**Radio-controlled polar tracked carrier: driveable display model**

**Who needs it, and why**
- Polar museums and model clubs want an expedition carrier that visitors can drive and then study up close.
- Volunteers look after it with hex keys and a screwdriver.

**What it is**
- A radio-controlled tracked vehicle with a long, closed orange cab on a white ribbed hull.
- Two side doors that open past 90 degrees and stay shut while driving, two headlamps that light, a mirror and an aerial.

**Targets**
- Fits a transport case of 600 x 330 x 340 mm inside, with the aerial rod removed.
- No more than 4 kg, so that a child can carry it.
- At least 0.5 m/s on the level, and climbs a 20 degree slope.
- At least 28 mm under the belly, standing on a hard floor.
- Half an hour's driving per charge, at about 40 W.

**Use**
- Indoor floors, gravel and short dry grass, 0 to 35 °C. No water or wet snow.
- Visitors will hit kerbs, drop off them and stall it against walls. A stall must not blow a fuse.
- It is laid on its roof for service.

**Must work with**
- The clubs' 7.2 V, 3 Ah NiMH packs, 135 x 47 x 25 mm, with XT60 plugs. A pack must come out without removing the body.
- Their chargers: 5.5 x 2.5 mm barrel plug, centre positive, 3 A.
- Their two-channel 27 MHz radio sets.

**Volume and price**
- 10 a year.
- Selling price about €2,500.

**Who makes it**
- A one-person model-making workshop that buys in machined and printed work.
- No money for moulds or dies.
- Its printing supplier takes nothing longer than 380 mm.

## Design

**What the brief asks of the running gear**

I expect 3 to 3.4 kg, and I size for 3.4 kg, or 33.4 N. On a 20 degree slope, with rolling resistance at a fifth of the weight, each track pulls 33.4 x (0.34 + 0.19) / 2 = 8.9 N. Visitors add three harder cases: a kerb hit by one track, a landing on one wheel, and a stall at full stick.

Tracks come first, because everything else sits round them. Making my own would mean 196 links a vehicle, nearly 2,000 a year, with no mould. The price rules that out. I buy model tank tracks, 46 mm wide, 10.5 mm pitch, 98 links a side, already pinned. They run 214 mm apart, centre to centre.

Rigidly mounted wheels would be cheaper, but one stone would then lift a whole side. I use six road wheels a side on trailing arms, 28 mm long and 59 mm apart. Each has a torsion spring of 1.6 mm stainless wire, 9.5 N mm a degree, with 4 degrees of preload. An arm hangs 42 degrees below level and swings 28 degrees, which is 12 mm at the wheel. The front pair gets 21 degrees, because a return roller stands above it. At the stop the spring carries 9.5 x 32 = 304 N mm, and its wire sees 304 / 0.402 = 756 MPa.

The pivots aren't level. The end wheels hang 11 mm higher than the middle ones and the second ones 4 mm higher. On a hard floor the model sinks 4.5 mm: four middle wheels carry 6.1 N each and the next four 2.4 N, 34 N in all. It therefore stands over 177 mm instead of 295 mm, and skid steering scrubs less. With friction at 0.6, turning takes 0.6 x 33.4 x 177 / 4 / 214 = 4.1 N a track.

A hard landing mustn't go through the pivot alone. At full bump the arm's wheel boss meets the foot of a rib on the tub. With 100 N on one wheel, the overhang beyond that foot still puts about 100 x 23.5 / 11.7 = 200 MPa in the 5 mm pivot. That is too close to mild steel's limit, so the axles are turned from 42CrMo4 and pressed 17 mm deep into the tub.

**Two motors in a narrow tub**

One motor with steering clutches would need brakes and linkages. Two motors steer by speed alone, and a two-channel radio suits that. I choose brushed 380 motors, 0.011 N m at 18,900 rpm. End to end, two with their tabs need 86 mm, but only 58 mm lies between the gearbox plates. So they lie side by side across the tub, one low and forward, one high and aft, with 4.4 mm between the cans.

Four spur stages, 14:44 and three of 12:34, give 71.5:1. At 90 % a stage the sprocket gets 0.011 x 71.5 x 0.66 = 0.5 N m. The slope needs 8.9 N x 23.6 mm = 0.21 N m, or 0.31 N m while turning. Sprocket speed is 264 rpm; 14 teeth at 10.5 mm make that 0.65 m/s.

Hobbed brass pinions and C45 wheels run between 1.5 mm aluminium plates, laser cut and reamed, 25 mm apart. One outer plate is drilled for both gear trains. The 6 mm output shaft would overhang its outer plate bush by 47.5 mm to the middle of the track. A third bush, in a housing outside the tub, cuts that to 15 mm. The housing's screw holes are wide, so it lines up on the shaft before it is tightened.

The controller limits each motor to 7 A. A double stall then draws 14 A through a 15 A main fuse. Shorting the motors is the only brake.

**Keeping the tracks tight**

The front idler turns on a hollow steel post that slides in a slot, with 8 mm of slack and 3 mm of take-up. An M4 screw through the post clamps it; an M3 jack screw sets the tension and backs the post up. At 0.75 m/s, flat out, the model holds 0.96 J, which 400 N absorbs in 2.4 mm. That force on one idler gives 400 x 20.3 / 45.5 = 178 MPa at the post's shoulder, below C45's yield of about 340 MPa, if the front gives that 2.4 mm.

**The tub**

The tub holds twelve axle seats, spring cups, stops, the battery box and board posts. Folded sheet would need dozens of brackets, so I have it sintered from PA12. At over 500 mm it exceeds the supplier's 380 mm, so it splits at 360 mm from the bow, with a 10 mm glued lap. The wheels stand 35.5 mm outside its walls and try to lean them in. Five cross ribs, 3 mm thick with knees up the walls, hold them upright.

The pack lies low between the wheels, behind a lid with two screws. Its plug pulls straight down.

**A body without a mould**

A printed shell would be too long, and a vacuum-formed one needs a mould for each half. I cut the panels by laser from ABS, 1.5 mm thick except for a 1 mm cab partition. Only the bow plate and cab front are bent, hot, over a form. Doublers inside the sides make a rebate for each panel, so one person can weld the body square without a fixture. Hull ribs are sawn strip. Fittings with relief, such as steps and vents, are printed in resin, as ten sets a year don't pay for tooling. Lamp hoods, latches and the cross beams that carry the body screws are PA12.

Each door hangs on two bought hinges. A wire handle turns a nylon tongue behind the jamb, where a pip clicks into a notch. The aerial rod pulls out of a sprung socket, so the model can lie on its roof, and a ball guards eyes from its end.

**Leads, assembly and service**

Battery current runs through the fuse and a rocker switch sunk in the stern, where a knock can't work it. The charging socket beside it joins the battery side of the switch. Receiver and lamp leads use headers of two different series, so neither mates with the other's. Lamp and aerial leads are tied to the front cross beam, with slack behind it.

I glue the tub and fit arms, rollers and idlers. The gearboxes drop in from above and screw from below; housings, sprockets and tracks follow, then the electrics. Cab and hull are welded bare, painted and joined. The body drops onto four posts and takes four M3 screws from below. The rear posts are oval and slotted, which lets the body float 0.8 mm fore and aft.

**Check against the brief**

- Case, 600 x 330 x 340 mm: met. 524 mm over the charging socket, 292 mm over mirror and idler cap, 300 mm over the lifting eyes.
- 4 kg: not shown yet. My estimate is 3 to 3.4 kg; to be added up and weighed.
- 0.5 m/s: met by calculation, 0.65 m/s loaded.
- 20 degree slope: torque met, 0.21 of 0.5 N m. Grip is to be tested: it takes friction of tan 20° = 0.36, and acetal links that slip will need rubber pads.
- 28 mm under the belly: met. 39 mm, less 4.5 of settling and 2.15 of screw head and washer, leaves 32 mm. Close inside the tracks the arms' wheel bosses hang lower, at 23 mm.
- Half an hour: to be tested. 21.6 Wh / 40 W = 0.54 h on paper, which leaves little to spare. If it falls short, the controller must cap the speed.
- Stall without a blown fuse: to be tested. On paper 14 A passes the 15 A fuse. The cut-off after 2 s is firmware, not in the model yet.
- Doors: met for opening, 173 degrees. Staying shut is to be tested, as the latch's thin tongue is a doubt; one that tires must be longer.
- Pack and charger: met. The pack's space is 48 x 136 x 25.5 mm, and the socket carries 5 A. The pack comes out with the body on.
- Radio: both channels are wired. Range is to be tested; a poor one means a longer rod.
- 0 to 35 °C: not shown. Heat in the closed hull must be worked out.
- Tools: met. Service screws take 1.5 to 3 mm hex keys, and the wipers' a screwdriver.
- Headlamps, mirror and aerial: in the model.
- Roof-down service: met with the rod out. On a flat bench the model rests on its four lifting eyes, which stand 1.5 mm higher than the aerial's base.
- Price: not costed; quotes must come before release. Bought tracks, flat panels and the absence of moulds serve it.

Some weak spots stay open. Only grease keeps grit out of the drive, so its housing needs a seal. Changing a fuse means lifting the body; the clubs have yet to say if that suits them. The arm screw's head clears the tyre by 1.55 mm, so a hard landing may make them touch; its flange must be smaller. The socket's grip on the rod also needs a trial, as do kerbs, drops, gravel and grass.

design.py (build123d, millimetres) builds the pieces and their assembly, and ends with product, the parts list, where each made piece names the folder of its shop programs. Its other words: bodies: what moves as one, the first standing still; joins: how the copies of a body hold; joints: a tree, each at 0 in the pose drawn; stops: copies that meet at the end of a range; couples: gears, screws, belts and cables; followers: pushed along until they touch; rolls: how it runs on the floor; springs: their two ends; cables: drawn only; order: each copy with the way it comes from, and how far; show: about six seconds of the product at work; along: threaded on before the wire is fixed; limbs: a latch, tab or flap that bends as part of its piece; yearly: how many are made in a year; spec: the ratings, loads, sizes and flows of such a product; drives: what moves each axis. Part 1 of 4:

FILE: design.py
"""Radio-controlled model of a polar tracked carrier. x to the driver's left, y aft from the bow, z up."""

import functools
import math

from build123d import *


def sind(angle):
    return math.sin(math.radians(angle))


def cosd(angle):
    return math.cos(math.radians(angle))


def tand(angle):
    return math.tan(math.radians(angle))


def polar(start, length, angle):
    return start[0] + length * cosd(angle), start[1] + length * sind(angle)


SIDES = (1, -1)
SIDE_NAME = {1: "left", -1: "right"}
UP = (Align.CENTER, Align.CENTER, Align.MIN)
DOWN = (Align.CENTER, Align.CENTER, Align.MAX)
CORNER = (Align.MIN, Align.MIN)
PRESS = 0.02  # interference in metal
SOFT_PRESS = 0.08  # interference in plastics
RUN = 0.05  # play of a turned shaft
GLUE = 0.1  # play of a glued seat
PRINT_PLAY = 0.2  # play against a face that stays as printed
SIDE_PLAY = 0.3  # at each end of a printed hub
LEAD_IN = 0.4

# Screws
M2_5, M3, M4, M3_CLEAR, M4_CLEAR, WASHER_T = 2.5, 3, 4, 3.4, 4.3, 0.5
INSERT_D, INSERT_L = 4, 6
SHOULDER_D, SHOULDER_HEAD, SHOULDER_THREAD, SHOULDER_NECK = 4, (7, 3), 7, (2.2, 1.5)  # M3 shoulder screws
TAPPING_PILOT, TAPPING_L = 2.3, 13
CLINCH_HOLE = 4.2  # M3 self-clinching nut

# Hull
HALF, LENGTH = 115, 522
HULL_T, FLOOR_T, TRIM_T = 1.5, 1.5, 2
SPONSON_Z, CREASE_Z, GUNWALE_Z = 103, 152, 182
BOW_RAKE, DECK_SLOPE, KNEE_R = 16, 37, 40
BOW_Y = 11.5
KNEE_Z = CREASE_Z - BOW_Y / tand(BOW_RAKE)
BOW_GAP = 0.6  # between bow plate and nose
BOW_TEETH, BOW_TOOTH = (81, 92, 103, 111), (5, 1.6)
INNER = HALF - HULL_T
DECK_START = polar((0, CREASE_Z), HULL_T, BOW_RAKE)
DECK_L = (GUNWALE_Z - DECK_START[1]) / sind(DECK_SLOPE)
CAB_Y = DECK_START[0] + DECK_L * cosd(DECK_SLOPE)
BULKHEAD_YS = (200, 370)
DOUBLER_W, DOUBLER_X, LIP_Y, LIP_H, TAB = 6, INNER - HULL_T, 55, 8, 4
SKIRT_TAB_YS, SKIRT_TAB, BEAM_KEY = (30, 180, 330, 480), 12, 6
RIB_W, RIB_H, RIB_Z, RIB_PITCH, RIB_END = 5.4, 1.6, 114, 8.3, 518
RIB_STARTS = {"long": 17, "middle": 28, "short": 40}
RIB_ROWS = {"long": range(6), "middle": [6], "short": [7]}
RIB_BEVEL, FLOOR_RIB_XS = 60, BOW_TEETH[:-1]
BULKHEAD_TAB_ZS = [RIB_Z + row * RIB_PITCH for row in (1, 5)]  # ribs cover them
CREST = HALF + RIB_H
CLEAT_YS, CLEAT_Z, CLEAT_H = (64, 199, 334, 469), 177, 9.5
HOOK_YS, HOOK_Z = (78, 147), 168
STEP_Y, STEP_L, STEP_OUT, STEP_Z, STEP_DROP, STEP_T, STEP_BAND = 113, 82, 16.5, 118.6, 14, 1.2, 20
FLAP, FLAP_T = (40, 22), 1.5
LOCKER_Y, LOCKER_Z, LOCKER = 424, 162, (86, 27)
STUDS = ((497, 6), (514, 5))  # y, rib row
SIDE_PLATE_Y, SIDE_PLATE_Z, SIDE_PLATE = 39, 133, (43, 46)
HATCH, HATCH_S = (69, 28, 2), 24  # s runs up the foredeck
MARKER_X, MARKER_S, PEG_D = 105.5, 26, 3
VENT_XS, VENT_S = (-105, -60), 41
LAMP_X, LAMP_Y, LAMP_Z, LAMP = 82.5, 9.5, 170.5, (31, 21)
LAMP_BOWL, LAMP_HOLE_S, LAMP_HOLE_D, LENS_T = 8, 30, 9, 1
LED_PITCH = 2.5  # between its legs

# Cab
CAB_T, PARTITION_T, ROOF_Z = 1.5, 1, 294
CAB_H = ROOF_Z - GUNWALE_Z
CAB_INNER = HALF - CAB_T
SCREEN_LEAN, SCREEN_L, BROW_SLOPE, CAB_BEND_R = 11, 98, 45, 1.5
BROW = polar((CAB_Y, 0), SCREEN_L, 90 + SCREEN_LEAN)
ROOF_FRONT = (BROW[0] + (CAB_H - BROW[1]) / tand(BROW_SLOPE), CAB_H)
SEAM_YS, SEAM = (49, 287), (1.5, 0.5)
CAB_TAB_ZS = (25, 85)  # above the gunwale; the seam strips cover them
SCREEN_X, SCREEN_S, SCREEN, SCREEN_R = 52.5, 49.5, (89, 75), 7
FRAME, FRAME_T, RIVETS, RIVET_D, RIVET_L, RIVET_HEAD = (104, 88), 1, (12, 11), 1, 2, (1.8, 0.6)
RIVET_SPAN = [(a + b) / 2 for a, b in zip(FRAME, SCREEN)]
RIVET_SPOTS = [
    (RIVET_SPAN[0] * (i / (RIVETS[0] - 1) - 0.5), RIVET_SPAN[1] * (k / (RIVETS[1] - 1) - 0.5))
    for i in range(RIVETS[0]) for k in range(RIVETS[1]) if i in (0, RIVETS[0] - 1) or k in (0, RIVETS[1] - 1)
]
PANE_T, PANE_LAP = 1, 3
WIPER_L, WIPER_SWEEP, WIPER_T, BLADE_AT, BLADE = 63, 38, 1.5, 18, (37, 1.5, 2.5)
WIPER_SCREW, WIPER_SCREW_L, WIPER_NUT = 1.2, 5, (3, 1)
WIPER_S = SCREEN_S + RIVET_SPAN[1] / 2
DOOR_Y, DOOR_Z, DOOR, DOOR_GAP, DOOR_LAP = 73, 193, (113, 87), 0.1, 3
DOOR_OPEN, DOOR_SWING = 100, 173.4  # it folds back until its handle meets the cab
DOOR_FACE = HALF + DOOR_GAP + CAB_T
DOOR_WINDOW, DOOR_WINDOW_AT = (75, 52), (56.5, 42.5)
HANDLE_AT, HANDLE_D, HANDLE_IN, HANDLE_OUT = (9, 42), 1.5, 6.5, 8.5
HANDLE_PLATE, HANDLE_BOLT_PITCH = (5, 13, 0.8), 9.5
RING_CORD, RING_GAP = 1, 0.8  # the O-ring that brakes a handle
TONGUE, PIP_AT, PIP, PIP_NOTCH = (8.5, 3.8, 1), 7.2, (1.5, 0.6, 0.45), (2.2, 1.6)  # the latch and its detent
HINGE_ZS, HINGE_H, HINGE_D, HINGE_LEAF = (201, 268), 16, 2.6, (16, 8, 0.5)
HINGE_X, HINGE_Y = HALF + 1.6, DOOR_Y + DOOR[0] + 1.7
HINGE_FOOT_T, HINGE_RIVET = 0.8, (3, 5.5)
HINGE_RIVETS = [(HINGE_Y + HINGE_RIVET[0], z + way * HINGE_RIVET[1]) for z in HINGE_ZS for way in (1, -1)]
GRAB_Y, GRAB_Z, GRAB = 57.5, 230.5, (2.2, 28, 9.5, 5)  # wire, span, reach, bend radius
ROOF_STEP_Y, ROOF_STEP_Z, ROOF_STEP = 106, 285, (1.2, 23, 8, 2)
MIRROR_Y, MIRROR_Z, MIRROR_ARM = 52.5, 246, (1.5, 33, 35, 5)
MIRROR_HEAD, MIRROR_BACK = (21, 45, 3), 5
EYE_YS, EYE_Z, EYE_PLATE, EYE_RING = (79, 465), 286, (16, 7), (7, 3.4, 10)  # outside, bore, height of its centre
AERIAL_X, AERIAL_Y, AERIAL_Z, AERIAL_D, AERIAL_L = -118.5, 54, 256, 4.5, 42
AERIAL_CLIP_ZS, AERIAL_HOLE_Z = (257, 286), 250
WHIP_D, WHIP_L, WHIP_LEAN, WHIP_FOOT = 0.8, 165, 7, 4
WHIP_SOCKET = (2, 2 * WHIP_FOOT)
CORNER_LUG_ZS = (197, 274)
CONSOLE_AT, LEVER_AT, LEVER_POST = (-3, 76), (28, 60), (6, 12)

# Tub
TUB_HALF, TUB_Z, RIM_Z, WALL = 71.5, 39, 94, 2
TUB_INNER, FLOOR_Z = TUB_HALF - WALL, TUB_Z + WALL
NOSE_R, NOSE_T = RIM_Z - TUB_Z, 2
NOSE_Y = BOW_Y + NOSE_R
BOSS_D, BOSS_DIP = 22, 13
TOW_AT, TOW_T = (8, 80.5), 3
SPARE_HOLES, SPARE_BOSS = ((36, 88.5, 7), (28.5, 61, 3), (46, 50, 3)), (6.5, 0.8)  # the small ones have bosses
RAIL_Z, SILL_Z, RAIL_W, RAIL_OUT, PANEL_SUNK = 75, 61.5, 2.5, 2, 0.8
SPLIT_Y, LAP, TAIL = 360, 10, 14
POST_X, POST_YS, POST_D, POST_BORE, POST_NECK = 46, (80, 502), 10, 7.2, 7
POST_HEAD, POST_CUP, POST_FLOAT = POST_D - 2 * PRINT_PLAY, (14, 4), 0.8  # the rear cups float fore and aft on oval posts
BATTERY, BATTERY_Y = (47, 135, 25), 150.5
BOX_Y0, BOX_Y1, BOX_HALF, BOX_TOP, BOX_T = 82.5, 250, 24, 66.5, 1.6
LID_T, LID_LAP, LID_EAR = 2, 3, 5.5
LID_SCREW_YS = (BOX_Y0 - LID_EAR, BOX_Y1 + LID_EAR)
LID = (2 * (BOX_HALF + LID_LAP), BOX_Y1 - BOX_Y0 + 4 * LID_EAR - 2)
PLUG, PLUG_Y, PLUG_Z = (15.5, 8), 234.5, 62  # XT60, with 20 of room for a finger on each side
SOCKET_L, SOCKET_FLANGE, SOCKET_SEAT_Z, SOCKET_PITCH = 16, (34, 12, 2), 75, 25
SOCKET_SCREW_YS = (PLUG_Y - SOCKET_PITCH / 2, PLUG_Y + SOCKET_PITCH / 2)
SWITCH_X, CHARGE_X, PANEL_Z, SWITCH_WELL = -10, 22, 73.5, (37, 31, 6.5)  # in the stern
SWITCH_Y = LENGTH - SWITCH_WELL[2]
SHELF_Z = BOX_TOP + BOX_T
CROSS_RIB_YS, CROSS_RIB_T = (157, 216, 262, 344, 389), 3  # clear of the axles' seats, the controller and the gearboxes
CROSS_RIB_LOW, CROSS_RIB_KNEE = 50, (35, 80)  # a rib's top where leads cross it; x of a knee's foot, z of its head
FUSE_HOLDER, FUSE_AT = (12, 26, 22), (14, 190)
PIN_HOUSING, AERIAL_PLUG_AT = (14, 2.5), (-18, 90)
LEAD_SLOT, LEAD_SLOT_Z = (10, 3.6), 109.6
RECEIVER, RECEIVER_Y = (32, 46, 15), 130

# Controller
BOARD, BOARD_R, BOARD_T, BOARD_Y, BOARD_Z = (100, 68), 2, 1.6, 302, 47
BOARD_HOLES = [(x, y) for y in (-29, 29) for x in (45, -45)]
SUPPLY_AT, MOTOR_TERMINAL, TERMINAL_PITCH = (0, -27.5), (26, 27.5), 5.08
RADIO_AT, LAMPS_AT = (0, 29.5), (0, 21.5)
RADIO_PITCH, RADIO_HEADER_H = 2.5, 7  # JST XH, 4 poles
LAMPS_PITCH, LAMPS_HEADER_H = 2, 6  # JST PH, 4 poles, so that neither lead mates with the other's header
VOLTS, LIMIT_AMPS = 7.2, 7  # the pack, and each bridge's current limit

# Track of a 1:16 model tank
TRACK_X, TRACK_W, PITCH, LINKS = 107, 46, 10.5, 98
KNUCKLE, GROUSER, PIN_D, PIN_L = 1.9, 3.4, 1.2, TRACK_W - 0.6
KNUCKLE_XS, KNUCKLE_GAP = (5, 17), 0.15
TOOTH_X, WINDOW, WINDOW_Y = 11, (3.4, 4.6), 6.3
HORN_H, HORN_GAP = 3.8, 4

# Running gear
WHEEL_R, TYRE_T, TYRE_W, WHEEL_W = 23, 2, 10.5, 27
WHEEL_Y, WHEEL_PITCH, WHEEL_RISE = 124, 59, (11, 4, 0, 0, 4, 11)  # with the arms hanging; on a hard floor it settles 4.5 of its 12, onto eight wheels
WHEELS = [(WHEEL_Y + k * WHEEL_PITCH, GROUSER + KNUCKLE + WHEEL_R + rise) for k, rise in enumerate(WHEEL_RISE)]
ARM_L, ARM_DROOP, ARM_X, ARM_T, ARM_HUB, ARM_BOSS_R, ARM_BOSS_L = 28, 42, 84, 9, 6, 5.5, 8  # the arms trail
ARM_SWINGS = (21, 28, 28, 28, 28, 28)  # a roller stands over the first wheel
TAIL_LINE = 180 - ARM_DROOP
PIVOTS = [polar(wheel, ARM_L, TAIL_LINE) for wheel in WHEELS]
BUMPS = [polar(pivot, ARM_L, swing - ARM_DROOP) for pivot, swing in zip(PIVOTS, ARM_SWINGS)]
CUP_R, CUP_BORE, CUP_X, SLEEVE_D, BUMP_W = 9, 15.6, ARM_X - 0.5, 9.4, 4
TAIL_R, TAIL_HALF, LUG, LUG_L, LUG_RAMP = 12.5, 13, 32, 4, 1.2
AXLE_D, AXLE_SEAT, AXLE_SEAT_L, AXLE_COLLAR, AXLE_TAP = 5, 5.5, 17, (7.5, 1), 7
JOURNAL, AXLE_RUN = AXLE_D - 0.08, ARM_HUB + ARM_T + 2 * SIDE_PLAY
AXLE_X = ARM_X - ARM_HUB - SIDE_PLAY - AXLE_COLLAR[1]
ARM_BACK, ARM_FACE = ARM_X - ARM_BOSS_L, ARM_X + ARM_T
WHEEL_SCREW_L, ROLLER_SCREW_L = 35, 25
AXLE_END = ARM_BACK + INSERT_L + WHEEL_SCREW_L
STUB_X = AXLE_END - ROLLER_SCREW_L
BUSH_BORE, BUSH_D, BUSH_L, BUSH_FLANGE = SHOULDER_D + 0.06, 5.5, 6, (9.5, 0.75)  # its bore as pressed in
HUB_D, CAP_D, CAP_SEAT, CAP_SEAT_L, CAP_WALL, CAP_H = 13, 12, 10, 3, 1.25, 1.6
SPRING_D, SPRING_R, SPRING_TURNS, SPRING_PITCH, SPRING_BEND, SPRING_LEG, SPRING_PRELOAD = 1.6, 6, 3, 2.3, 2.5, 5, 4
SPRING_H, LEG_HOLE = SPRING_TURNS * SPRING_PITCH, SPRING_D + 0.1
SPRING_X = (TUB_HALF + ARM_X - SPRING_H) / 2
LEG_R, LEG_LEAD = math.hypot(SPRING_R, SPRING_BEND), math.degrees(math.atan2(SPRING_BEND, SPRING_R))
TUB_LEG_LINE = TAIL_LINE - 2 * LEG_LEAD
SPROCKET, TEETH, SPROCKET_R, SPROCKET_W, TOOTH_TIP, SPOKES = (479, 65), 14, 21, 28, 25, 5
PITCH_R = PITCH / 2 / sind(180 / TEETH)
TOP_RUN = SPROCKET[1] + PITCH_R
IDLER_R, IDLER_W, IDLER_HUB_D, IDLER_CAP_D, IDLER_CAP_SEAT = 21.5, 40, 15.5, 14.5, 12.5
IDLER_SLACK, IDLER_TAKE_UP = 8, 3
IDLER_LINE = math.hypot(IDLER_R + KNUCKLE, PITCH / 2) + 0.02
IDLER_Z = TOP_RUN - IDLER_LINE
IDLER_X, IDLER_END = TRACK_X - IDLER_W / 2 - SIDE_PLAY, 118
IDLER_SHAFT, IDLER_BUSH_D, IDLER_BUSH_L, IDLER_BODY, IDLER_COLLAR = 8, 10, 8, 11, (20, 2.5)
SLIDE_PAD, SLIDE_NUT, LOCK_SCREW_L, LOCK_WASHER = 4.5, (8, 9, 6), 60, (12, 1)  # the nut's half length, half height and thickness
NUT_X = TUB_HALF - SLIDE_PAD - SLIDE_NUT[2]
JACK_X, JACK_SLOPE, JACK_L, JACK_PITCH, JACK_BOSS_AT, JACK_BOSS = 63.5, 20, 20, 0.5, 16.5, (9, 8)
ROLLER_R, ROLLER_W, ROLLER_BORE, ROLLER_NECK = 7.5, ROLLER_SCREW_L - 2 * SIDE_PLAY, SHOULDER_D + 0.1, 6.5
ROLLERS = [(134 + 100 * k, TOP_RUN - KNUCKLE - ROLLER_R - 0.02) for k in range(3)]

# Gearbox; u runs aft and v up from the output shaft
PLATE_T, PLATE_X, PLATE_GAP, PLATE_BEND_R = 1.5, 29, 25, 1.5
GEAR_X = PLATE_X + PLATE_T
OUTER_X = GEAR_X + PLATE_GAP
FOOT_V, FOOT_US, FOOT_W, FOOT_SCREWS, FOOT_SCREW_IN = FLOOR_Z - SPROCKET[1], (-82, -18), 14, (-75, -25), 9
MOTOR_GEAR, FIRST_GEAR, PINION, GEAR = (0.5, 14, 0.3), (0.5, 44, -0.3), (0.8, 12, 0.3), (0.8, 34, -0.3)  # module, teeth, shift
BACKLASH, GEAR_W, GEAR_BORE, GEAR_STEP, GEAR_PLAY, END_PLAY = 0.06, 4, 7, 6.1, 0.3, 0.2
PINION_COLLAR, PINION_W, MOTOR_PINION_W = 1, 7, 6
FIRST_RATIO, STAGE_RATIO = FIRST_GEAR[1] / MOTOR_GEAR[1], GEAR[1] / PINION[1]
RATIO = FIRST_RATIO * STAGE_RATIO**3
TRAIN_LINES = {1: (180, 180, 180, 200), -1: (180, 180, 130, 130)}  # from each shaft toward the motor
CROSS_D, CROSS_END, CROSS_PLAY, SPACER = 4, 3, 0.1, (M4_CLEAR, 7, 6)
PILLARS, PILLAR_FLATS, PILLAR_TAP = ((12, -14), (-21, 20), (-81, 13)), 5.5, 8
SHAFT_D, SHAFT_BODY, SHAFT_FLAT, SHAFT_TAP = 6, 8, 2.25, 7.5
HUB_L, HUB_SLOT, HUB_DRAW = 12, (2 * SHAFT_FLAT + 0.03, SHAFT_D, 1), 0.5  # the sprocket's brass hub
HUB_X = AXLE_END - HUB_L
BRONZE_D, BRONZE_L, BRONZE_FLANGE = 10, 6, (14, 2)
OUTPUT_GEAR_X = GEAR_X + GEAR_PLAY + 3 * GEAR_STEP
SHAFT_X, SHAFT_END = GEAR_X + BRONZE_FLANGE[1] - BRONZE_L, AXLE_END - HUB_DRAW
SPROCKET_X = TRACK_X - SPROCKET_W / 2
HOUSING_T, HOUSING_END, HOUSING_SCREWS = 2.5, SPROCKET_X - 2.8, ((-10.5, 20), (10.5, 20), (0, -14))
HOUSING_SEAT, HOUSING_HOLE = BRONZE_D - SOFT_PRESS, 4
MOTOR_D, MOTOR_L, MOTOR_CAP, MOTOR_TABS, MOTOR_TAB_R = 27.7, 37.8, 5.5, 5, 9.1  # 380 can
MOTOR_SHAFT, MOTOR_SHAFT_L, MOTOR_BOSS, MOTOR_BOSS_H, MOTOR_SCREW_R = 2.3, 12, 10, 2, 8
MOTOR_PINION_BORE, MOTOR_SEAT = MOTOR_SHAFT - PRESS, MOTOR_BOSS + 0.1
MOTOR_PINION_X, MOTOR_PINION_BOSS = MOTOR_BOSS_H + 0.3, 5.5
MOTOR_PINION_L = MOTOR_SHAFT_L - MOTOR_PINION_X

# Rocker switch
SWITCH_L = 31  # rim length, in front of the panel
SWITCH_W = 25  # rim width
SWITCH_RIM = 2.2  # rim thickness
SWITCH_CUT_L = 28.5  # cut-out length
SWITCH_CUT_W = 22  # cut-out width
SWITCH_PANEL_MIN = 0.8  # thinnest panel
SWITCH_PANEL_MAX = 3  # thickest panel
SWITCH_DEPTH = 17  # body depth behind the panel's front, without the tabs
SWITCH_TILT = 8  # tilt of the rocker to either side
SWITCH_TAB_W = 6.3  # width of the push-on tabs
SWITCH_TAB_L = 9  # length of the tabs
SWITCH_TABS = [[0, 0], [10, 0]]  # tabs' places, x and y

# Charging socket for a 5.5 x 2.5 barrel plug
CHARGE_NECK, CHARGE_FLATS, CHARGE_L, CHARGE_FLANGE, CHARGE_NUT = 12, 11, 14, (13.8, 2), (14, 4.3)
CHARGE_MOUTH, CHARGE_DEEP, CHARGE_PIN = 6.3, 10, 2.45
CHARGE_TAG_YS, CHARGE_TAG = (0, -4, 4), (2.2, 0.4, 4.5)  # centre pin, sleeve, switch


def gear_train(side):
    """Centres of the output shaft, the three cross shafts and the motor."""
    centres = [(0, 0)]
    for line, (small, large) in zip(TRAIN_LINES[side], 3 * [(PINION, GEAR)] + [(MOTOR_GEAR, FIRST_GEAR)]):
        centres.append(polar(centres[-1], small[0] * (small[1] + large[1]) / 2, line))
    return centres


def motor_screws(side):
    return [polar(gear_train(side)[-1], MOTOR_SCREW_R, TRAIN_LINES[side][-1] + turn) for turn in (90, -90)]


def track_pins(idler_y):
    """Pin centres of a taut track, from the top of the sprocket forward, and the length left over."""
    wheels = [(SPROCKET, PITCH_R), ((idler_y, IDLER_Z), IDLER_LINE), *[(wheel, WHEEL_R + KNUCKLE) for wheel in WHEELS]]
    pairs = list(zip(wheels, wheels[1:] + wheels[:1]))
    leaves = [math.degrees(math.atan2(b[1] - a[1], b[0] - a[0]) - math.acos((r - s) / math.dist(a, b))) for (a, r), (b, s) in pairs]
    legs = []
    for ((a, r), (b, s)), start, end in zip(pairs, leaves, leaves[1:] + leaves[:1]):
        legs.append((math.dist(polar(a, r, start), polar(b, s, start)), lambda run, a=a, r=r, start=start: polar(polar(a, r, start), run, start + 90)))
        legs.append((s * math.radians((end - start) % 360), lambda run, b=b, s=s, start=start: polar(b, s, start + math.degrees(run / s))))

    def spot(run):
        for length, leg in 2 * legs:
            if run <= length:
                return leg(run)
            run -= length

    runs = [0]
    for _ in range(LINKS):
        run = runs[-1] + PITCH
        for _ in range(4):
            run += PITCH - math.dist(spot(run), spot(runs[-1]))
        runs.append(run)
    return [spot(run) for run in runs], runs[-1] - sum(length for length, _ in legs)


IDLER_Y = 44  # the tensioner takes up what is left over
for _ in range(6):
    PINS, SPARE = track_pins(IDLER_Y)
    IDLER_Y -= SPARE / 2
LINK_LINES = [math.degrees(math.atan2(b[1] - a[1], b[0] - a[0])) for a, b in zip(PINS, PINS[1:])]
TOOTH_LINE = 90 - 180 / TEETH + math.degrees(math.atan2(WINDOW_Y - PITCH / 2, PITCH_R))
IDLER = (IDLER_Y, IDLER_Z)
SLIDE_SLOT = (IDLER_Y - IDLER_TAKE_UP, IDLER_Y + IDLER_SLACK - PRINT_PLAY / 2)


# Shared shapes


def turned(*profile):
    """A solid of revolution about z from (diameter, z) corners."""
    with BuildPart() as part:
        with BuildSketch(Plane.XZ):
            Polygon(*[(d / 2, z) for d, z in profile], align=None)
        revolve(axis=Axis.Z)
    return part.part


def led_bore(d, depth, lead=LEAD_IN):
    """What a bore with a lead-in takes away, from z = 0 down."""
    return turned((0, 0), (d + 2 * lead, 0), (d, -lead), (d, -depth), (0, -depth))


def sheet(outline, thickness):
    with BuildPart() as part:
        extrude(outline, amount=thickness, dir=(0, 0, 1))
    return part.part


def bent_wire(corners, radius, d):
    with BuildPart() as wire:
        with BuildLine() as path:
            FilletPolyline(*corners, radius=radius)
        with BuildSketch(Plane(corners[0], z_dir=Vector(corners[1]) - Vector(corners[0]))):
            Circle(d / 2)
        sweep(path=path.wire())
    return wire.part


def hoop_corners(span, reach):
    """A U of wire whose legs go through the cab's wall."""
    return [(-span / 2, 0, -CAB_T), (-span / 2, 0, reach), (span / 2, 0, reach), (span / 2, 0, -CAB_T)]


def sector(radius, start, end):
    with BuildSketch() as fan:
        with BuildLine():
            Polyline(polar((0, 0), radius, end), (0, 0), polar((0, 0), radius, start))
            CenterArc((0, 0), radius, start, end - start)
        make_face()
    return fan.sketch


def gear_outline(module, teeth, shift):
    """Involute teeth of 20 degrees, the first on x."""
    pitch = module * teeth / 2
    base, tip, root = pitch * cosd(20), pitch + module * (1 + shift), pitch - module * (1.15 - shift)
    unwound = lambda r: math.tan(math.acos(base / r)) - math.acos(base / r)
    half = lambda r: math.degrees((math.pi / 2 + 2 * shift * tand(20) - BACKLASH / module) / teeth + unwound(pitch) - unwound(max(r, base)))
    start = max(base, root)
    radii = [start + (tip - start) * k / 4 for k in range(5)]
    with BuildSketch() as outline:
        with BuildLine():
            for k in range(teeth):
                at = lambda r, way, k=k: polar((0, 0), r, 360 * k / teeth + way * half(r))
                for way in (-1, 1):
                    Spline(*[at(r, way) for r in radii])
                    if root < base:
                        Line(at(root, way), at(base, way))
                ThreePointArc(at(tip, -1), at(tip, 0), at(tip, 1))
                ThreePointArc(at(root, 1), at(root, 0, k + 0.5), at(root, -1, k + 1))
        make_face()
    return outline.sketch


def spoked_ring(outer, inner):
    with BuildSketch() as ring:
        Circle(outer)
        Circle(inner, mode=Mode.SUBTRACT)
        with PolarLocations(0, SPOKES):
            Rectangle(inner + 0.5, 2.6, align=(Align.MIN, Align.CENTER))
    return ring.sketch


# Tub


def tub_body(inset):
    """The tub's outside, or a body that lies inset inside it."""
    radius = NOSE_R - NOSE_T - RUN - inset
    with BuildPart() as body:
        with BuildSketch(Plane.YZ):
            Polygon((NOSE_Y, TUB_Z + inset), (LENGTH - TAIL - inset * 0.4, TUB_Z + inset), (LENGTH - inset, TUB_Z + TAIL + inset * 0.4), (LENGTH - inset, RIM_Z), (NOSE_Y, RIM_Z), align=None)
            with Locations((NOSE_Y, RIM_Z)):
                add(sector(radius, 180, 270))
        extrude(amount=TUB_HALF - inset, both=True)
    return body.part


def pivot_housing(side):
    """Spring cup, axle boss and droop stop of one swing arm; z points outboard from the wall."""
    depth, stop = CUP_X - TUB_HALF, TAIL_LINE - TAIL_HALF
    with BuildPart() as housing:
        with BuildSketch(Plane.XY.offset(-WALL)):
            Circle(CUP_R)
            add(sector(TAIL_R, stop - LUG, stop))
        extrude(amount=WALL + depth)
        Cylinder(CUP_BORE / 2, depth, align=UP, mode=Mode.SUBTRACT)
        with BuildSketch(Plane.XY.offset(depth)):
            add(sector(TAIL_R, stop - LUG, stop))
            Circle(CUP_R + 0.4, mode=Mode.SUBTRACT)
        extrude(amount=LUG_L)
        # As the arm is pushed on, it picks up the spring's leg first; then this ramp pushes its tail down and winds in the preload
        chamfer(housing.edges().sort_by_distance((*polar((0, 0), TAIL_R - 1.5, stop), depth + LUG_L))[0], LUG_RAMP)
        with BuildSketch():  # a rib inside takes the spring's leg
            Rectangle(CUP_R - 0.3, LEG_HOLE + 2.5, rotation=TUB_LEG_LINE, align=(Align.MIN, Align.CENTER))
        extrude(amount=-SPRING_LEG)
        with Locations((0, 0, AXLE_X - TUB_HALF)):
            Cylinder(SLEEVE_D / 2, AXLE_SEAT_L + 0.5, align=DOWN)
    return housing.part if side > 0 else housing.part.mirror(Plane.XY)


def side_plane(side, x, y=0, z=0):
    """Sketches in (y, z) on either side of the vehicle."""
    return Plane((side * x, y, z), x_dir=(0, 1, 0), z_dir=(1, 0, 0))


def bore_across(side, x0, x1, at, d):
    return Solid.make_cylinder(d / 2, x1 - x0, Plane((side * x0, *at), z_dir=(side, 0, 0)))


def body_post(oval):
    """Its head enters a cup on a cross beam, and a body screw passes its neck."""
    head = POST_CUP[1] + 1
    with BuildPart() as post:
        Cylinder(POST_D / 2, NOSE_R - head, align=UP)
        with BuildSketch(Plane.XY.offset(NOSE_R - head)):
            if oval:
                Ellipse(POST_HEAD / 2, POST_HEAD / 2 - 1)
            else:
                Circle(POST_HEAD / 2)
        extrude(amount=head)
        with BuildSketch():
            if oval:
                SlotCenterToCenter(2 * POST_FLOAT, M3_CLEAR, rotation=90)
            else:
                Circle(M3_CLEAR / 2)
        extrude(amount=NOSE_R, mode=Mode.SUBTRACT)
    return post.part


@functools.cache
def whole_tub():
    """Both halves of the tub as one shell."""
    housings = {side: pivot_housing(side) for side in SIDES}
    with BuildPart() as tub:
        add(tub_body(0))
        add(tub_body(WALL), mode=Mode.SUBTRACT)
        with Locations((0, 0, TUB_Z)):  # the nose closes this opening
            Box(2 * TUB_INNER - 8, 2 * (NOSE_Y - 8), NOSE_R, align=UP, mode=Mode.SUBTRACT)
        with Locations(*[(side * (TUB_INNER - 1.5), (NOSE_Y + LENGTH - WALL) / 2, RIM_Z) for side in SIDES]):  # rim
            Box(3, LENGTH - WALL - NOSE_Y, 2, align=DOWN)

        for side in SIDES:
            for y, z in BUMPS:  # each rib's foot is the bump stop of an arm
                foot = z + ARM_BOSS_R
                with BuildSketch(Plane.XZ.offset(-y)):
                    Polygon(*[(side * x, z) for x, z in ((TUB_HALF, foot), (CUP_X, foot), (CUP_X, foot + 3), (TUB_HALF + RAIL_OUT, RAIL_Z), (TUB_HALF, RAIL_Z))], align=None)
                extrude(amount=BUMP_W / 2, both=True)
            panels = [(front + BUMP_W / 2, rear - front - BUMP_W) for (front, _), (rear, _) in zip(BUMPS[::2], BUMPS[1::2])]
            with BuildSketch(side_plane(side, TUB_HALF)):  # a rail along the ribs, and a sunk panel with a sill in every other bay
                with Locations((BUMPS[0][0], RAIL_Z - RAIL_W)):
                    Rectangle(BUMPS[-1][0] - BUMPS[0][0], RAIL_W, align=CORNER)
                for y, length in panels:
                    with Locations((y, SILL_Z)):
                        Rectangle(length, RAIL_W, align=CORNER)
            extrude(amount=side * RAIL_OUT)
            with BuildSketch(side_plane(side, TUB_HALF)):
                for y, length in panels:
                    with Locations((y + length / 2, (SILL_Z + RAIL_Z) / 2)):
                        SlotOverall(length - 4, RAIL_Z - SILL_Z - 2 * RAIL_W - 1)
            extrude(amount=-side * PANEL_SUNK, mode=Mode.SUBTRACT)
            for pivot in PIVOTS:
                add(bore_across(side, TUB_HALF, CUP_X, pivot, CUP_BORE + 1), mode=Mode.SUBTRACT)
                add(housings[side].moved(side_plane(side, TUB_HALF, *pivot).location))
                with Locations((side * (TUB_INNER - 4), pivot[0], TUB_Z)):  # a web ties the boss to the floor
                    Box(9, WALL, pivot[1] - TUB_Z, align=UP)
            for roller in ROLLERS:
                add(Solid.make_cone(5.5, 4.5, STUB_X - TUB_HALF, Plane((side * TUB_HALF, *roller), z_dir=(side, 0, 0))))

            with BuildSketch(side_plane(side, TUB_HALF, NOSE_Y, RIM_Z)):  # thick cheek for the tensioner
                add(sector(NOSE_R - NOSE_T - 1, 180, 270))
            extrude(amount=-side * SLIDE_PAD)
            with BuildSketch(side_plane(side, TUB_HALF, sum(SLIDE_SLOT) / 2, IDLER_Z)):
                SlotCenterToCenter(SLIDE_SLOT[1] - SLIDE_SLOT[0], IDLER_SHAFT + 2 * PRINT_PLAY)
            extrude(amount=-side * SLIDE_PAD, mode=Mode.SUBTRACT)
            with BuildSketch(side_plane(side, TUB_HALF, IDLER_Y - 6, IDLER_Z - SLIDE_NUT[1] - PRINT_PLAY)):  # this ledge keeps the slide nut from turning
                Rectangle(IDLER_SLACK + 18, WALL, align=(Align.MIN, Align.MAX))
            extrude(amount=side * (NUT_X - TUB_HALF))
            with Locations(on_jack(side, JACK_BOSS_AT)):  # the jack screw pushes its insert against the back of this boss
                with Locations((side * (TUB_HALF - JACK_X - JACK_BOSS[0] / 2) / 2, 0)):
                    Box(TUB_HALF - JACK_X + JACK_BOSS[0] / 2, *JACK_BOSS, align=UP)
                Cylinder(INSERT_D / 2, INSERT_L, align=UP, mode=Mode.SUBTRACT)
                Cylinder(M3_CLEAR / 2, JACK_BOSS[1], align=UP, mode=Mode.SUBTRACT)

            with BuildSketch(side_plane(side, TUB_HALF, *SPROCKET)):  # bosses for the drive housing
                with Locations(*HOUSING_SCREWS):
                    Circle(3.5)
            extrude(amount=-side * (TAPPING_L - 2))
            with BuildSketch(side_plane(side, TUB_HALF, *SPROCKET)):  # the output shaft drops into this slot
                with Locations((0, 20)):
                    SlotCenterToCenter(40, SHAFT_D + 1.5, rotation=90)
                with Locations(*HOUSING_SCREWS):
                    Circle(TAPPING_PILOT / 2)
            extrude(amount=-side * (TAPPING_L - 2), mode=Mode.SUBTRACT)
            with Locations(*[across(side, AXLE_X, pivot) for pivot in PIVOTS]):
                add(led_bore(AXLE_SEAT, AXLE_SEAT_L + 0.5), mode=Mode.SUBTRACT)
            with Locations(*[across(side, TUB_HALF, polar(pivot, LEG_R, TUB_LEG_LINE)) for pivot in PIVOTS]):
                add(led_bore(LEG_HOLE, SPRING_LEG), mode=Mode.SUBTRACT)
            with Locations(*[across(side, STUB_X, roller) for roller in ROLLERS]):
                add(led_bore(INSERT_D, STUB_X - TUB_INNER, 0.3), mode=Mode.SUBTRACT)
            for y, z, _ in SPARE_HOLES[1:]:
                add(bore_across(side, TUB_HALF, TUB_HALF + SPARE_BOSS[1], (y, z), SPARE_BOSS[0]))
            for y, z, d in SPARE_HOLES:
                add(bore_across(side, TUB_HALF - SLIDE_PAD, TUB_HALF + SPARE_BOSS[1], (y, z), d), mode=Mode.SUBTRACT)

        knee_x, knee_z = CROSS_RIB_KNEE
        for y in CROSS_RIB_YS:  # they keep the sides upright under the wheels' load; the first two bridge the battery box
            half = [(TUB_INNER, FLOOR_Z), (TUB_INNER, knee_z), (knee_x, SOCKET_SEAT_Z if y < BOX_Y1 else CROSS_RIB_LOW)]
            with BuildSketch(Plane.XZ.offset(-y)):
                Polygon(*half, *[(-x, z) for x, z in reversed(half)], align=None)
            extrude(amount=CROSS_RIB_T / 2, both=True)

        for y, oval in zip(POST_YS, (False, True)):
            with Locations(*[(side * POST_X, y, TUB_Z) for side in SIDES]):
                add(body_post(oval))
                Cylinder(POST_BORE / 2, NOSE_R - POST_NECK, align=UP, mode=Mode.SUBTRACT)

        with Locations((0, (BOX_Y0 + BOX_Y1) / 2, TUB_Z)):  # battery box, open below
            Box(LID[0] + 4, LID[1] + 4, LID_T + 2, align=UP)
            Box(2 * (BOX_HALF + BOX_T), BOX_Y1 - BOX_Y0 + 2 * BOX_T, SHELF_Z - TUB_Z, align=UP)
        with Locations(*[(0, y, TUB_Z) for y in LID_SCREW_YS]):
            Cylinder(4.5, LID_T + INSERT_L + 2, align=UP)
            Cylinder(INSERT_D / 2, LID_T + INSERT_L + 0.5, align=UP, mode=Mode.SUBTRACT)
        with Locations((0, (BOX_Y0 + BOX_Y1) / 2, TUB_Z)):
            Box(2 * BOX_HALF, BOX_Y1 - BOX_Y0, BOX_TOP - TUB_Z, align=UP, mode=Mode.SUBTRACT)
            Box(LID[0] + 0.5, LID[1] + 0.5, LID_T, align=UP, mode=Mode.SUBTRACT)
        with Locations(*[(side * (BOX_HALF - 2), BATTERY_Y + BATTERY[1] / 2 + 1.5, TUB_Z + LID_T + 0.5) for side in SIDES]):  # end stops of the pack
            Box(4, 2, BOX_TOP - TUB_Z - LID_T - 0.5, align=UP)
        with Locations(Location((0, PLUG_Y, SOCKET_SEAT_Z), (0, 0, 90))):  # seat of the XT60 socket, which looks down through the roof of the box
            Box(*SOCKET_FLANGE[:2], SOCKET_SEAT_Z - BOX_TOP, align=DOWN)
            Box(PLUG[0] + 2 * PRINT_PLAY, PLUG[1] + 2 * PRINT_PLAY, SOCKET_SEAT_Z - BOX_TOP, align=DOWN, mode=Mode.SUBTRACT)
            with GridLocations(SOCKET_PITCH, 0, 2, 1):
                Cylinder(INSERT_D / 2, INSERT_L + 0.5, align=DOWN, mode=Mode.SUBTRACT)

        with Locations(in_stern(SWITCH_X)):  # the rocker switch lies in a well, where a knock can't work it
            Box(SWITCH_WELL[0] + 2 * WALL, SWITCH_WELL[1] + 2 * WALL, SWITCH_WELL[2] + WALL, align=DOWN)
            Box(*SWITCH_WELL, align=DOWN, mode=Mode.SUBTRACT)
            Box(SWITCH_CUT_L + PRINT_PLAY, SWITCH_CUT_W, SWITCH_WELL[2] + WALL, align=DOWN, mode=Mode.SUBTRACT)
        with BuildSketch(Plane(in_stern(CHARGE_X))):
            Circle((CHARGE_NECK + PRINT_PLAY) / 2)
            Rectangle(2 * CHARGE_NECK, CHARGE_FLATS + PRINT_PLAY, mode=Mode.INTERSECT)
        extrude(amount=-WALL, mode=Mode.SUBTRACT)
        with Locations(*[(x, BOARD_Y + y, BOARD_Z) for x, y in BOARD_HOLES]):
            Cylinder(INSERT_D, BOARD_Z - TUB_Z, align=DOWN)
            Cylinder(INSERT_D / 2, INSERT_L + 0.5, align=DOWN, mode=Mode.SUBTRACT)
        with Locations(*[(side * (PLATE_X - FOOT_SCREW_IN), SPROCKET[0] + u, TUB_Z) for side in SIDES for u in FOOT_SCREWS]):
            Cylinder(M3_CLEAR / 2, WALL, align=UP, mode=Mode.SUBTRACT)
    return tub.part


def make_tub_front():
    with BuildPart() as tub:
        add(whole_tub())
        split(bisect_by=Plane.XZ.offset(-SPLIT_Y), keep=Keep.TOP)  # in two halves for the printer
    return tub.part


def make_tub_rear():
    with BuildPart() as tub:
        add(whole_tub())
        split(bisect_by=Plane.XZ.offset(-SPLIT_Y), keep=Keep.BOTTOM)
        for play, length in ((0, -6), (PRINT_PLAY, LAP)):  # lap that is glued into the front half
            with BuildSketch(Plane.XZ.offset(-SPLIT_Y)):
                with Locations((0, RIM_Z - 4)):
                    Rectangle(2 * (TUB_INNER - play), RIM_Z - 4 - FLOOR_Z - play, align=(Align.CENTER, Align.MAX))
                    Rectangle(2 * (TUB_INNER - 2), RIM_Z - 6 - FLOOR_Z, align=(Align.CENTER, Align.MAX), mode=Mode.SUBTRACT)
            extrude(amount=length)
    return tub.part


def make_nose():
    """Built about the centre of its curve."""
    with BuildPart() as nose:
        with BuildSketch(Plane.YZ):
            add(sector(NOSE_R, 180, 270))
        extrude(amount=TUB_HALF, both=True)
        with Locations(Plane((0, *polar((0, 0), NOSE_R - 3, 180 + BOSS_DIP)), z_dir=(0, -cosd(BOSS_DIP), -sind(BOSS_DIP)))):
            Cylinder(BOSS_D / 2, 4.2, align=UP)
            Cylinder(1.5, 5.6, align=UP)
        fillet([edge for edge in nose.edges().filter_by(GeomType.CIRCLE) if abs(edge.radius - BOSS_D / 2) < 0.01], 0.6)
        Cylinder(NOSE_R - NOSE_T, 2 * TUB_HALF, rotation=(0, 90, 0), mode=Mode.SUBTRACT)
    return nose.part


def make_tow_eye():
    with BuildSketch() as outline:
        Circle(5.5)
        Polygon((0, 5.5), polar((0, 0), 5.5, 252), (18, -11), (18, 5.5), align=None)
        Circle(2, mode=Mode.SUBTRACT)
    return sheet(outline.sketch, TOW_T)


def make_battery_lid():
    with BuildSketch() as outline:
        RectangleRounded(*LID, 2)
        with GridLocations(0, LID_SCREW_YS[1] - LID_SCREW_YS[0], 1, 2):
            Circle(M3_CLEAR / 2, mode=Mode.SUBTRACT)
    return sheet(outline.sketch, LID_T)


# Suspension and wheels


def make_swing_arm():
    """z = 0 is the back of its plate. The pivot's hub reaches into the spring, and the wheel's boss under the bump stop."""
    flank_line = 90 - math.degrees(math.asin((CUP_R - ARM_BOSS_R) / ARM_L))
    with BuildPart() as arm:
        with BuildSketch():
            Circle(CUP_R)
            with Locations((ARM_L, 0)):
                Circle(ARM_BOSS_R)
            Polygon(polar((0, 0), CUP_R, -flank_line), polar((ARM_L, 0), ARM_BOSS_R, -flank_line), polar((ARM_L, 0), ARM_BOSS_R, flank_line), polar((0, 0), CUP_R, flank_line), align=None)
            add(sector(TAIL_R, 180 - TAIL_HALF, 180 + TAIL_HALF))
        extrude(amount=ARM_T)
        Cylinder(SLEEVE_D / 2, ARM_HUB, align=DOWN)
        with Locations((ARM_L, 0)):
            Cylinder(ARM_BOSS_R, ARM_BOSS_L, align=DOWN)
        for x, d in ((0, AXLE_D), (ARM_L, SHOULDER_D)):
            with Locations((x, 0, ARM_T)):
                Hole(d / 2)
        chamfer(arm.edges().filter_by(GeomType.CIRCLE).filter_by(lambda edge: edge.radius < AXLE_D / 2 + 0.01), 0.3)
        with Locations(Location((-LEG_R, 0, 0), (180, 0, 0))):
            add(led_bore(LEG_HOLE, ARM_T, 0.6), mode=Mode.SUBTRACT)
    return arm.part


def make_left_spring():
    """Torsion spring of 9.5 N mm a degree: it winds tighter as the wheel rises, from 1.8 N to 11 N at the axle"""
    with BuildPart() as spring:
        with BuildLine() as path:
            coil = Helix(SPRING_PITCH, SPRING_H, SPRING_R)
            for end, way in ((0, -1), (1, 1)):
                along, axial = (coil % end) * way, Vector(0, 0, way)
                run = SPRING_BEND / sind(along.get_angle(axial))
                knee = coil @ end + (along + axial) * run
                TangentArc(coil @ end, knee, tangent=along)
                Line(knee, (knee.X, knee.Y, (coil @ end).Z + way * (SPRING_BEND + SPRING_LEG)))
        route = path.wire()
        with BuildSketch(Plane(route @ 0, z_dir=route % 0)):
            Circle(SPRING_D / 2)
        sweep(path=route)
    return spring.part


def make_right_spring():
    return mirror(make_left_spring(), Plane.XZ)


def make_axle():
    """Pivot of a swing arm. Its knurled seat is pressed into the tub up to the collar, which lies on z = 0"""
    seat, (collar, start) = AXLE_SEAT + SOFT_PRESS, AXLE_COLLAR
    end = start + AXLE_RUN
    with BuildPart() as axle:
        add(turned((0, -AXLE_SEAT_L), (seat - 0.8, -AXLE_SEAT_L), (seat, 0.4 - AXLE_SEAT_L), (seat, 0), (collar, 0), (collar, start), (JOURNAL, start), (JOURNAL, end - 0.3), (JOURNAL - 0.6, end), (0, end)))
        with Locations((0, 0, end)):
            Hole(M3 / 2, AXLE_TAP)
    return axle.part


def wheel_hub(d, bore, seat, inner, outer, face):
    """Hub with bush seats between inner and outer, and a seat for the cap up to face."""
    return turned((bore + 0.6, inner), (d - 2, inner), (d - 2, outer - 4), (d, outer - 2), (d, face), (seat + 0.6, face), (seat, face - 0.3), (seat, outer), (bore + 0.6, outer), (bore, outer - 0.3), (bore, inner + 0.3))


BUSH_IN = SIDE_PLAY + BUSH_FLANGE[1]


def make_road_wheel():
    rim, half, web = WHEEL_R - TYRE_T - 0.02, WHEEL_W / 2, 9.5
    lip, guide = half - TYRE_W, 2 * WHEEL_R - 0.8  # flanges nearly as high as the tyres guide the track's horns
    with BuildPart() as wheel:
        add(turned((9, web - 1.2), (2 * rim - 2.6, web - 2.2), (2 * rim - 2.6, HORN_GAP / 2), (guide, HORN_GAP / 2), (guide, lip), (2 * rim, lip), (2 * rim, half - 0.3), (2 * rim - 0.6, half), (2 * rim - 3.4, half), (2 * rim - 5.5, web - 0.8), (9, web + 0.2)))
        mirror(about=Plane.XY)
        with BuildSketch(Plane.XY.offset(web - 1)):
            with PolarLocations(HUB_D / 2 - 0.5, 6):
                Rectangle(rim - HUB_D / 2 - 0.5, 2.4, align=(Align.MIN, Align.CENTER))
        extrude(amount=half - web + 0.2)
        Cylinder(CAP_SEAT / 2, WHEEL_W, mode=Mode.SUBTRACT)
        add(wheel_hub(HUB_D, BUSH_D, CAP_SEAT, ARM_FACE + BUSH_IN - TRACK_X, AXLE_END - BUSH_IN - TRACK_X, half))
    return wheel.part


def make_tyre():
    with BuildPart() as tyre:
        with BuildSketch():
            Circle(WHEEL_R)
            Circle(WHEEL_R - TYRE_T, mode=Mode.SUBTRACT)
        extrude(amount=TYRE_W)
    return tyre.part

def cap_profile(d, bore):
    seat, hollow = bore + SOFT_PRESS, bore - 2 * CAP_WALL
    return (0, 0), (hollow, 0), (hollow, -CAP_SEAT_L), (seat - 0.6, -CAP_SEAT_L), (seat, 0.3 - CAP_SEAT_L), (seat, 0), (d, 0), (d, 0.6)


def make_hub_cap():
    return turned(*cap_profile(CAP_D, CAP_SEAT), (7, CAP_H), (0, CAP_H))


def make_idler_cap():
    return turned(*cap_profile(IDLER_CAP_D, IDLER_CAP_SEAT), (5, CAP_H), (2.4, CAP_H), (2.4, CAP_H + 3), (0, CAP_H + 3))


def make_return_roller():
    d, groove = 2 * ROLLER_R, TRACK_X - STUB_X - SIDE_PLAY
    return turned((ROLLER_BORE, 0), (d - 1, 0), (d, 0.5), (d, groove - HORN_GAP / 2), (ROLLER_NECK, groove - HORN_GAP / 2), (ROLLER_NECK, groove + HORN_GAP / 2), (d, groove + HORN_GAP / 2), (d, ROLLER_W - 0.5), (d - 1, ROLLER_W), (ROLLER_BORE, ROLLER_W))


def make_idler():
    half, rim = IDLER_W / 2, TOOTH_X - WINDOW[0] / 2
    with BuildPart() as idler:
        add(turned((2 * IDLER_R - 3, rim), (2 * IDLER_R, rim), (2 * IDLER_R, half), (2 * IDLER_R - 3, half)))
        extrude(Plane.XY.offset(half - 3.5) * spoked_ring(IDLER_R, IDLER_R - 1.5), amount=3)
        add(turned((2 * IDLER_R - 7, HORN_GAP / 2), (2 * IDLER_R, HORN_GAP / 2), (2 * IDLER_R, HORN_GAP / 2 + 1.5), (2 * IDLER_R - 7, HORN_GAP / 2 + 1.5)))  # guides the horns
        with Locations((0, 0, HORN_GAP / 2 + 1)):
            with PolarLocations(IDLER_R - 1.3, SPOKES):
                Box(2, 2.6, rim - HORN_GAP / 2, align=UP)
        mirror(about=Plane.XY)
        Cylinder(IDLER_CAP_SEAT / 2 + 0.4, IDLER_W, mode=Mode.SUBTRACT)
        add(wheel_hub(IDLER_HUB_D, IDLER_BUSH_D, IDLER_CAP_SEAT, -half, IDLER_END - SIDE_PLAY - TRACK_X, half))
    return idler.part


def make_idler_post():
    """The lock screw passes through it and clamps its collar, at z = 0, to the tub's wall; its spigot slides in the slot"""
    run, (collar, thick) = IDLER_SHAFT - 0.03, IDLER_COLLAR
    spigot, shoulder, end = 0.5 - SLIDE_PAD, IDLER_X - TUB_HALF, IDLER_END - TUB_HALF
    return turned(
        (M4_CLEAR, spigot), (IDLER_SHAFT - 0.6, spigot), (IDLER_SHAFT, spigot + 0.3), (IDLER_SHAFT, 0), (collar, 0), (collar, thick), (IDLER_BODY + 2, thick), (IDLER_BODY, thick + 1),
        (IDLER_BODY, shoulder), (run, shoulder), (run, end - 0.3), (run - 0.6, end), (M4_CLEAR, end),
    )


def make_slide_nut():
    """Slides on a ledge inside the tub; the jack screw bears square on its slanted back"""
    long, high, thick = SLIDE_NUT
    back, slant = long / cosd(JACK_SLOPE), high * tand(JACK_SLOPE)
    with BuildSketch() as outline:
        Polygon((-long, -high), (back + slant, -high), (back - slant, high), (-long, high), align=None)
        fillet(outline.vertices().group_by(Axis.X)[0], 4)
        Circle(M4 / 2, mode=Mode.SUBTRACT)
    return sheet(outline.sketch, thick)


def make_sprocket():
    half, face = SPROCKET_W / 2, WHEEL_W / 2
    with BuildPart() as sprocket:
        add(turned((2 * SPROCKET_R - 3.6, HORN_GAP / 2), (2 * SPROCKET_R, HORN_GAP / 2), (2 * SPROCKET_R, half), (2 * SPROCKET_R - 3.6, half)))
        extrude(Plane.XY.offset(half - 7) * spoked_ring(SPROCKET_R, SPROCKET_R - 1.8), amount=5)
        with BuildSketch(Plane.XY.offset(TOOTH_X - 1.2)):
            with PolarLocations(0, TEETH):
                Polygon((SPROCKET_R - 1, -1.9), (PITCH_R - 1.2, -1.9), (TOOTH_TIP, -0.6), (TOOTH_TIP, 0.6), (PITCH_R - 1.2, 1.9), (SPROCKET_R - 1, 1.9), align=None)
        extrude(amount=2.4)
        mirror(about=Plane.XY)
        with Locations((0, 0, -half)):
            Cylinder(HUB_D / 2, half + face, align=UP)
        with Locations(Location((0, 0, -half), (180, 0, 0))):
            add(led_bore(SHAFT_D, SPROCKET_W), mode=Mode.SUBTRACT)
        with Locations((0, 0, face)):  # seat of the brass hub and of the cap
            add(led_bore(CAP_SEAT, TRACK_X + face - HUB_X, 0.3), mode=Mode.SUBTRACT)
    return sprocket.part


def sprocket_hub_profile():
    seat = CAP_SEAT + SOFT_PRESS
    return (seat - 0.8, 0), (seat, 0.4), (seat, HUB_L)


def make_sprocket_hub():
    """Knurled, and pressed into the sprocket. Its slot fits the shaft's two flats, and the end screw clamps it against their shoulders"""
    with BuildPart() as hub:
        add(turned((0, 0), *sprocket_hub_profile(), (0, HUB_L)))
        with BuildSketch():
            RectangleRounded(*HUB_SLOT)
        extrude(amount=HUB_L, mode=Mode.SUBTRACT)
    return hub.part


def make_drive_housing():
    """Closes the slot in the tub and carries the outboard bush; its wide holes let it line up with the shaft"""
    depth = HOUSING_END - TUB_HALF
    with BuildPart() as housing:
        with BuildSketch():
            with Locations((0, -19)):
                Rectangle(30, RIM_Z - SPROCKET[1] + 19, align=(Align.CENTER, Align.MIN))
            with Locations(*HOUSING_SCREWS):
                Circle(HOUSING_HOLE / 2, mode=Mode.SUBTRACT)
        extrude(amount=HOUSING_T)
        fillet(housing.edges().filter_by(Axis.Z).filter_by(GeomType.LINE).group_by(Axis.Y)[0], 13)
        Cone(10, 7.5, depth, align=UP)
        with Locations((0, 0, depth)):
            add(led_bore(HOUSING_SEAT, BRONZE_L), mode=Mode.SUBTRACT)
            Hole(SHAFT_D / 2 + 1)  # grease space
    return housing.part


# Gearbox


def plate_outline(corners):
    with BuildSketch() as outline:
        Polygon(*corners, align=None)
        fillet(outline.vertices(), 4)
        Circle(BRONZE_D / 2, mode=Mode.SUBTRACT)
        with Locations(*PILLARS):
            Circle(M3_CLEAR / 2, mode=Mode.SUBTRACT)
    return outline.sketch


def inner_plate_outline(side):
    """The upright part of an inner plate, down to where its bend starts."""
    top = {1: [(-17, 25), (-86, 19)], -1: [(-17, 25), (-55, 39), (-69, 37), (-86, 17)]}[side]
    bend = FOOT_V + PLATE_T + PLATE_BEND_R
    with BuildSketch() as outline:
        add(plate_outline([(-86, -19), (18, -19), (14, 8), *top]))
        with Locations((FOOT_US[0], bend)):
            Rectangle(FOOT_US[1] - FOOT_US[0], 3, align=CORNER)
        with Locations(*gear_train(side)[1:-1]):
            Circle(CROSS_END / 2, mode=Mode.SUBTRACT)
        with Locations(gear_train(side)[-1]):
            Circle(MOTOR_SEAT / 2, mode=Mode.SUBTRACT)
        with Locations(*motor_screws(side)):
            Circle(1.4, mode=Mode.SUBTRACT)
    return outline.sketch


def inner_plate(side):
    """z = 0 is the motor's face; the foot is bent toward the motor."""
    outer = PLATE_T + PLATE_BEND_R
    with BuildPart() as plate:
        with BuildSketch(Plane.YZ.offset(FOOT_US[0])):
            with Locations((FOOT_V + outer, -PLATE_BEND_R)):
                add(sector(outer, 90, 180))
                Circle(PLATE_BEND_R, mode=Mode.SUBTRACT)
            with Locations((FOOT_V, -FOOT_W)):
                Rectangle(PLATE_T, FOOT_W - PLATE_BEND_R, align=CORNER)
        extrude(amount=FOOT_US[1] - FOOT_US[0], dir=(1, 0, 0))
        extrude(inner_plate_outline(side), amount=PLATE_T, dir=(0, 0, 1))
        with Locations(*[(u, FOOT_V, -FOOT_SCREW_IN) for u in FOOT_SCREWS]):
            Cylinder(CLINCH_HOLE / 2, 2 * PLATE_T, rotation=(90, 0, 0), mode=Mode.SUBTRACT)
    return plate.part


def make_left_inner_plate():
    return inner_plate(1)


def make_right_inner_plate():
    return mirror(inner_plate(-1), Plane.XY)


OUTER_PLATE_HOLES = gear_train(1)[1:-1] + gear_train(-1)[3:4]


def make_outer_plate():
    """Drilled for both gear trains."""
    with BuildSketch() as outline:
        add(plate_outline([(-86, 7), (-58, -7), (-8, -10), (11, -20), (19, -17), (10, 9), (-18, 25.5), (-86, 19)]))
        with Locations(*OUTER_PLATE_HOLES):
            Circle(CROSS_END / 2, mode=Mode.SUBTRACT)
    return sheet(outline.sketch, PLATE_T)


def make_cross_shaft():
    end, run, body = CROSS_END - 0.02, CROSS_D - RUN, PLATE_GAP - 2 * CROSS_PLAY
    return turned((0, -PLATE_T), (end - 0.6, -PLATE_T), (end, 0.3 - PLATE_T), (end, 0), (run, 0), (run, body), (end, body), (end, body + PLATE_T - 0.3), (end - 0.6, body + PLATE_T), (0, body + PLATE_T))


def spur_gear(gear, width, bore):
    with BuildPart() as wheel:
        extrude(gear_outline(*gear), amount=width, dir=(0, 0, 1))
        with Locations((0, 0, width)):
            Hole(bore / 2)
    return wheel.part


def make_motor_pinion():
    """Pressed on the bare motor, with the shaft's rear end on the anvil, until the flat ram meets the shaft: its boss sets its place."""
    with BuildPart() as pinion:
        extrude(gear_outline(*MOTOR_GEAR), amount=MOTOR_PINION_W, dir=(0, 0, 1))
        Cylinder(MOTOR_PINION_BOSS / 2, MOTOR_PINION_L, align=UP)
        with Locations(Rot(180, 0, 0)):
            add(led_bore(MOTOR_PINION_BORE, MOTOR_PINION_L, 0.3), mode=Mode.SUBTRACT)
    return pinion.part


def make_first_wheel():
    return spur_gear(FIRST_GEAR, GEAR_W, GEAR_BORE)


def make_gear_wheel():
    return spur_gear(GEAR, GEAR_W, GEAR_BORE)


def pinion_spigot():
    seat, length = GEAR_BORE + PRESS, PINION_COLLAR + GEAR_W
    return (seat - 0.8, -length), (seat, 0.4 - length), (seat, 0)


def make_pinion():
    """The wheel of the stage before is pressed on its spigot, up to the teeth."""
    with BuildPart() as pinion:
        add(spur_gear(PINION, PINION_W, CROSS_D))
        add(turned((CROSS_D, -PINION_COLLAR - GEAR_W), *pinion_spigot(), (CROSS_D, 0)))
    return pinion.part


def make_output_shaft():
    """z = 0 at its inboard end. Its shoulders keep the flanged bushes in their plates."""
    run, seat, end = SHAFT_D - 0.03, GEAR_BORE + PRESS, SHAFT_END - SHAFT_X
    first, gear = BRONZE_L + END_PLAY, OUTPUT_GEAR_X - SHAFT_X
    second = OUTER_X - BRONZE_FLANGE[1] - END_PLAY - SHAFT_X
    with BuildPart() as shaft:
        add(turned((0, 0), (run - 0.6, 0), (run, 0.3), (run, first), (SHAFT_BODY, first), (SHAFT_BODY, gear), (seat, gear), (seat, second - 0.3), (seat - 0.3, second), (run, second), (run, end - 0.3), (run - 0.6, end), (0, end)))
        with Locations((0, 0, HUB_X - SHAFT_X)):
            with PolarLocations(SHAFT_FLAT, 2):
                Box(2, SHAFT_D, HUB_L, align=(Align.MIN, Align.CENTER, Align.MIN), mode=Mode.SUBTRACT)
        with Locations((0, 0, end)):
            Hole(M3 / 2, SHAFT_TAP)
    return shaft.part


def make_controller():
    with BuildSketch() as outline:
        RectangleRounded(*BOARD, BOARD_R)
        with Locations(*BOARD_HOLES):
            Circle(1.6, mode=Mode.SUBTRACT)
    return sheet(outline.sketch, BOARD_T)


# Hull


def tab_slots(ys, zs, thick):
    with BuildSketch() as slots:
        with Locations(*[(y, z) for y in ys for z in zs]):
            Rectangle(thick + GLUE, TAB + GLUE)
    return slots.sketch


def bulkhead_slots():
    return tab_slots([y - HULL_T / 2 for y in BULKHEAD_YS], [z - SPONSON_Z for z in BULKHEAD_TAB_ZS], HULL_T)


def make_hull_side():
    corners = [(0, CREASE_Z), (BOW_Y, KNEE_Z), (BOW_Y, SPONSON_Z), (LENGTH, SPONSON_Z), (LENGTH, GUNWALE_Z), (CAB_Y, GUNWALE_Z), DECK_START]
    with BuildSketch() as outline:
        Polygon(*[(y, z - SPONSON_Z) for y, z in corners], align=None)
        fillet(outline.vertices().sort_by_distance((BOW_Y, KNEE_Z - SPONSON_Z, 0))[0], KNEE_R)
        add(bulkhead_slots(), mode=Mode.SUBTRACT)
    return sheet(outline.sketch, HULL_T)
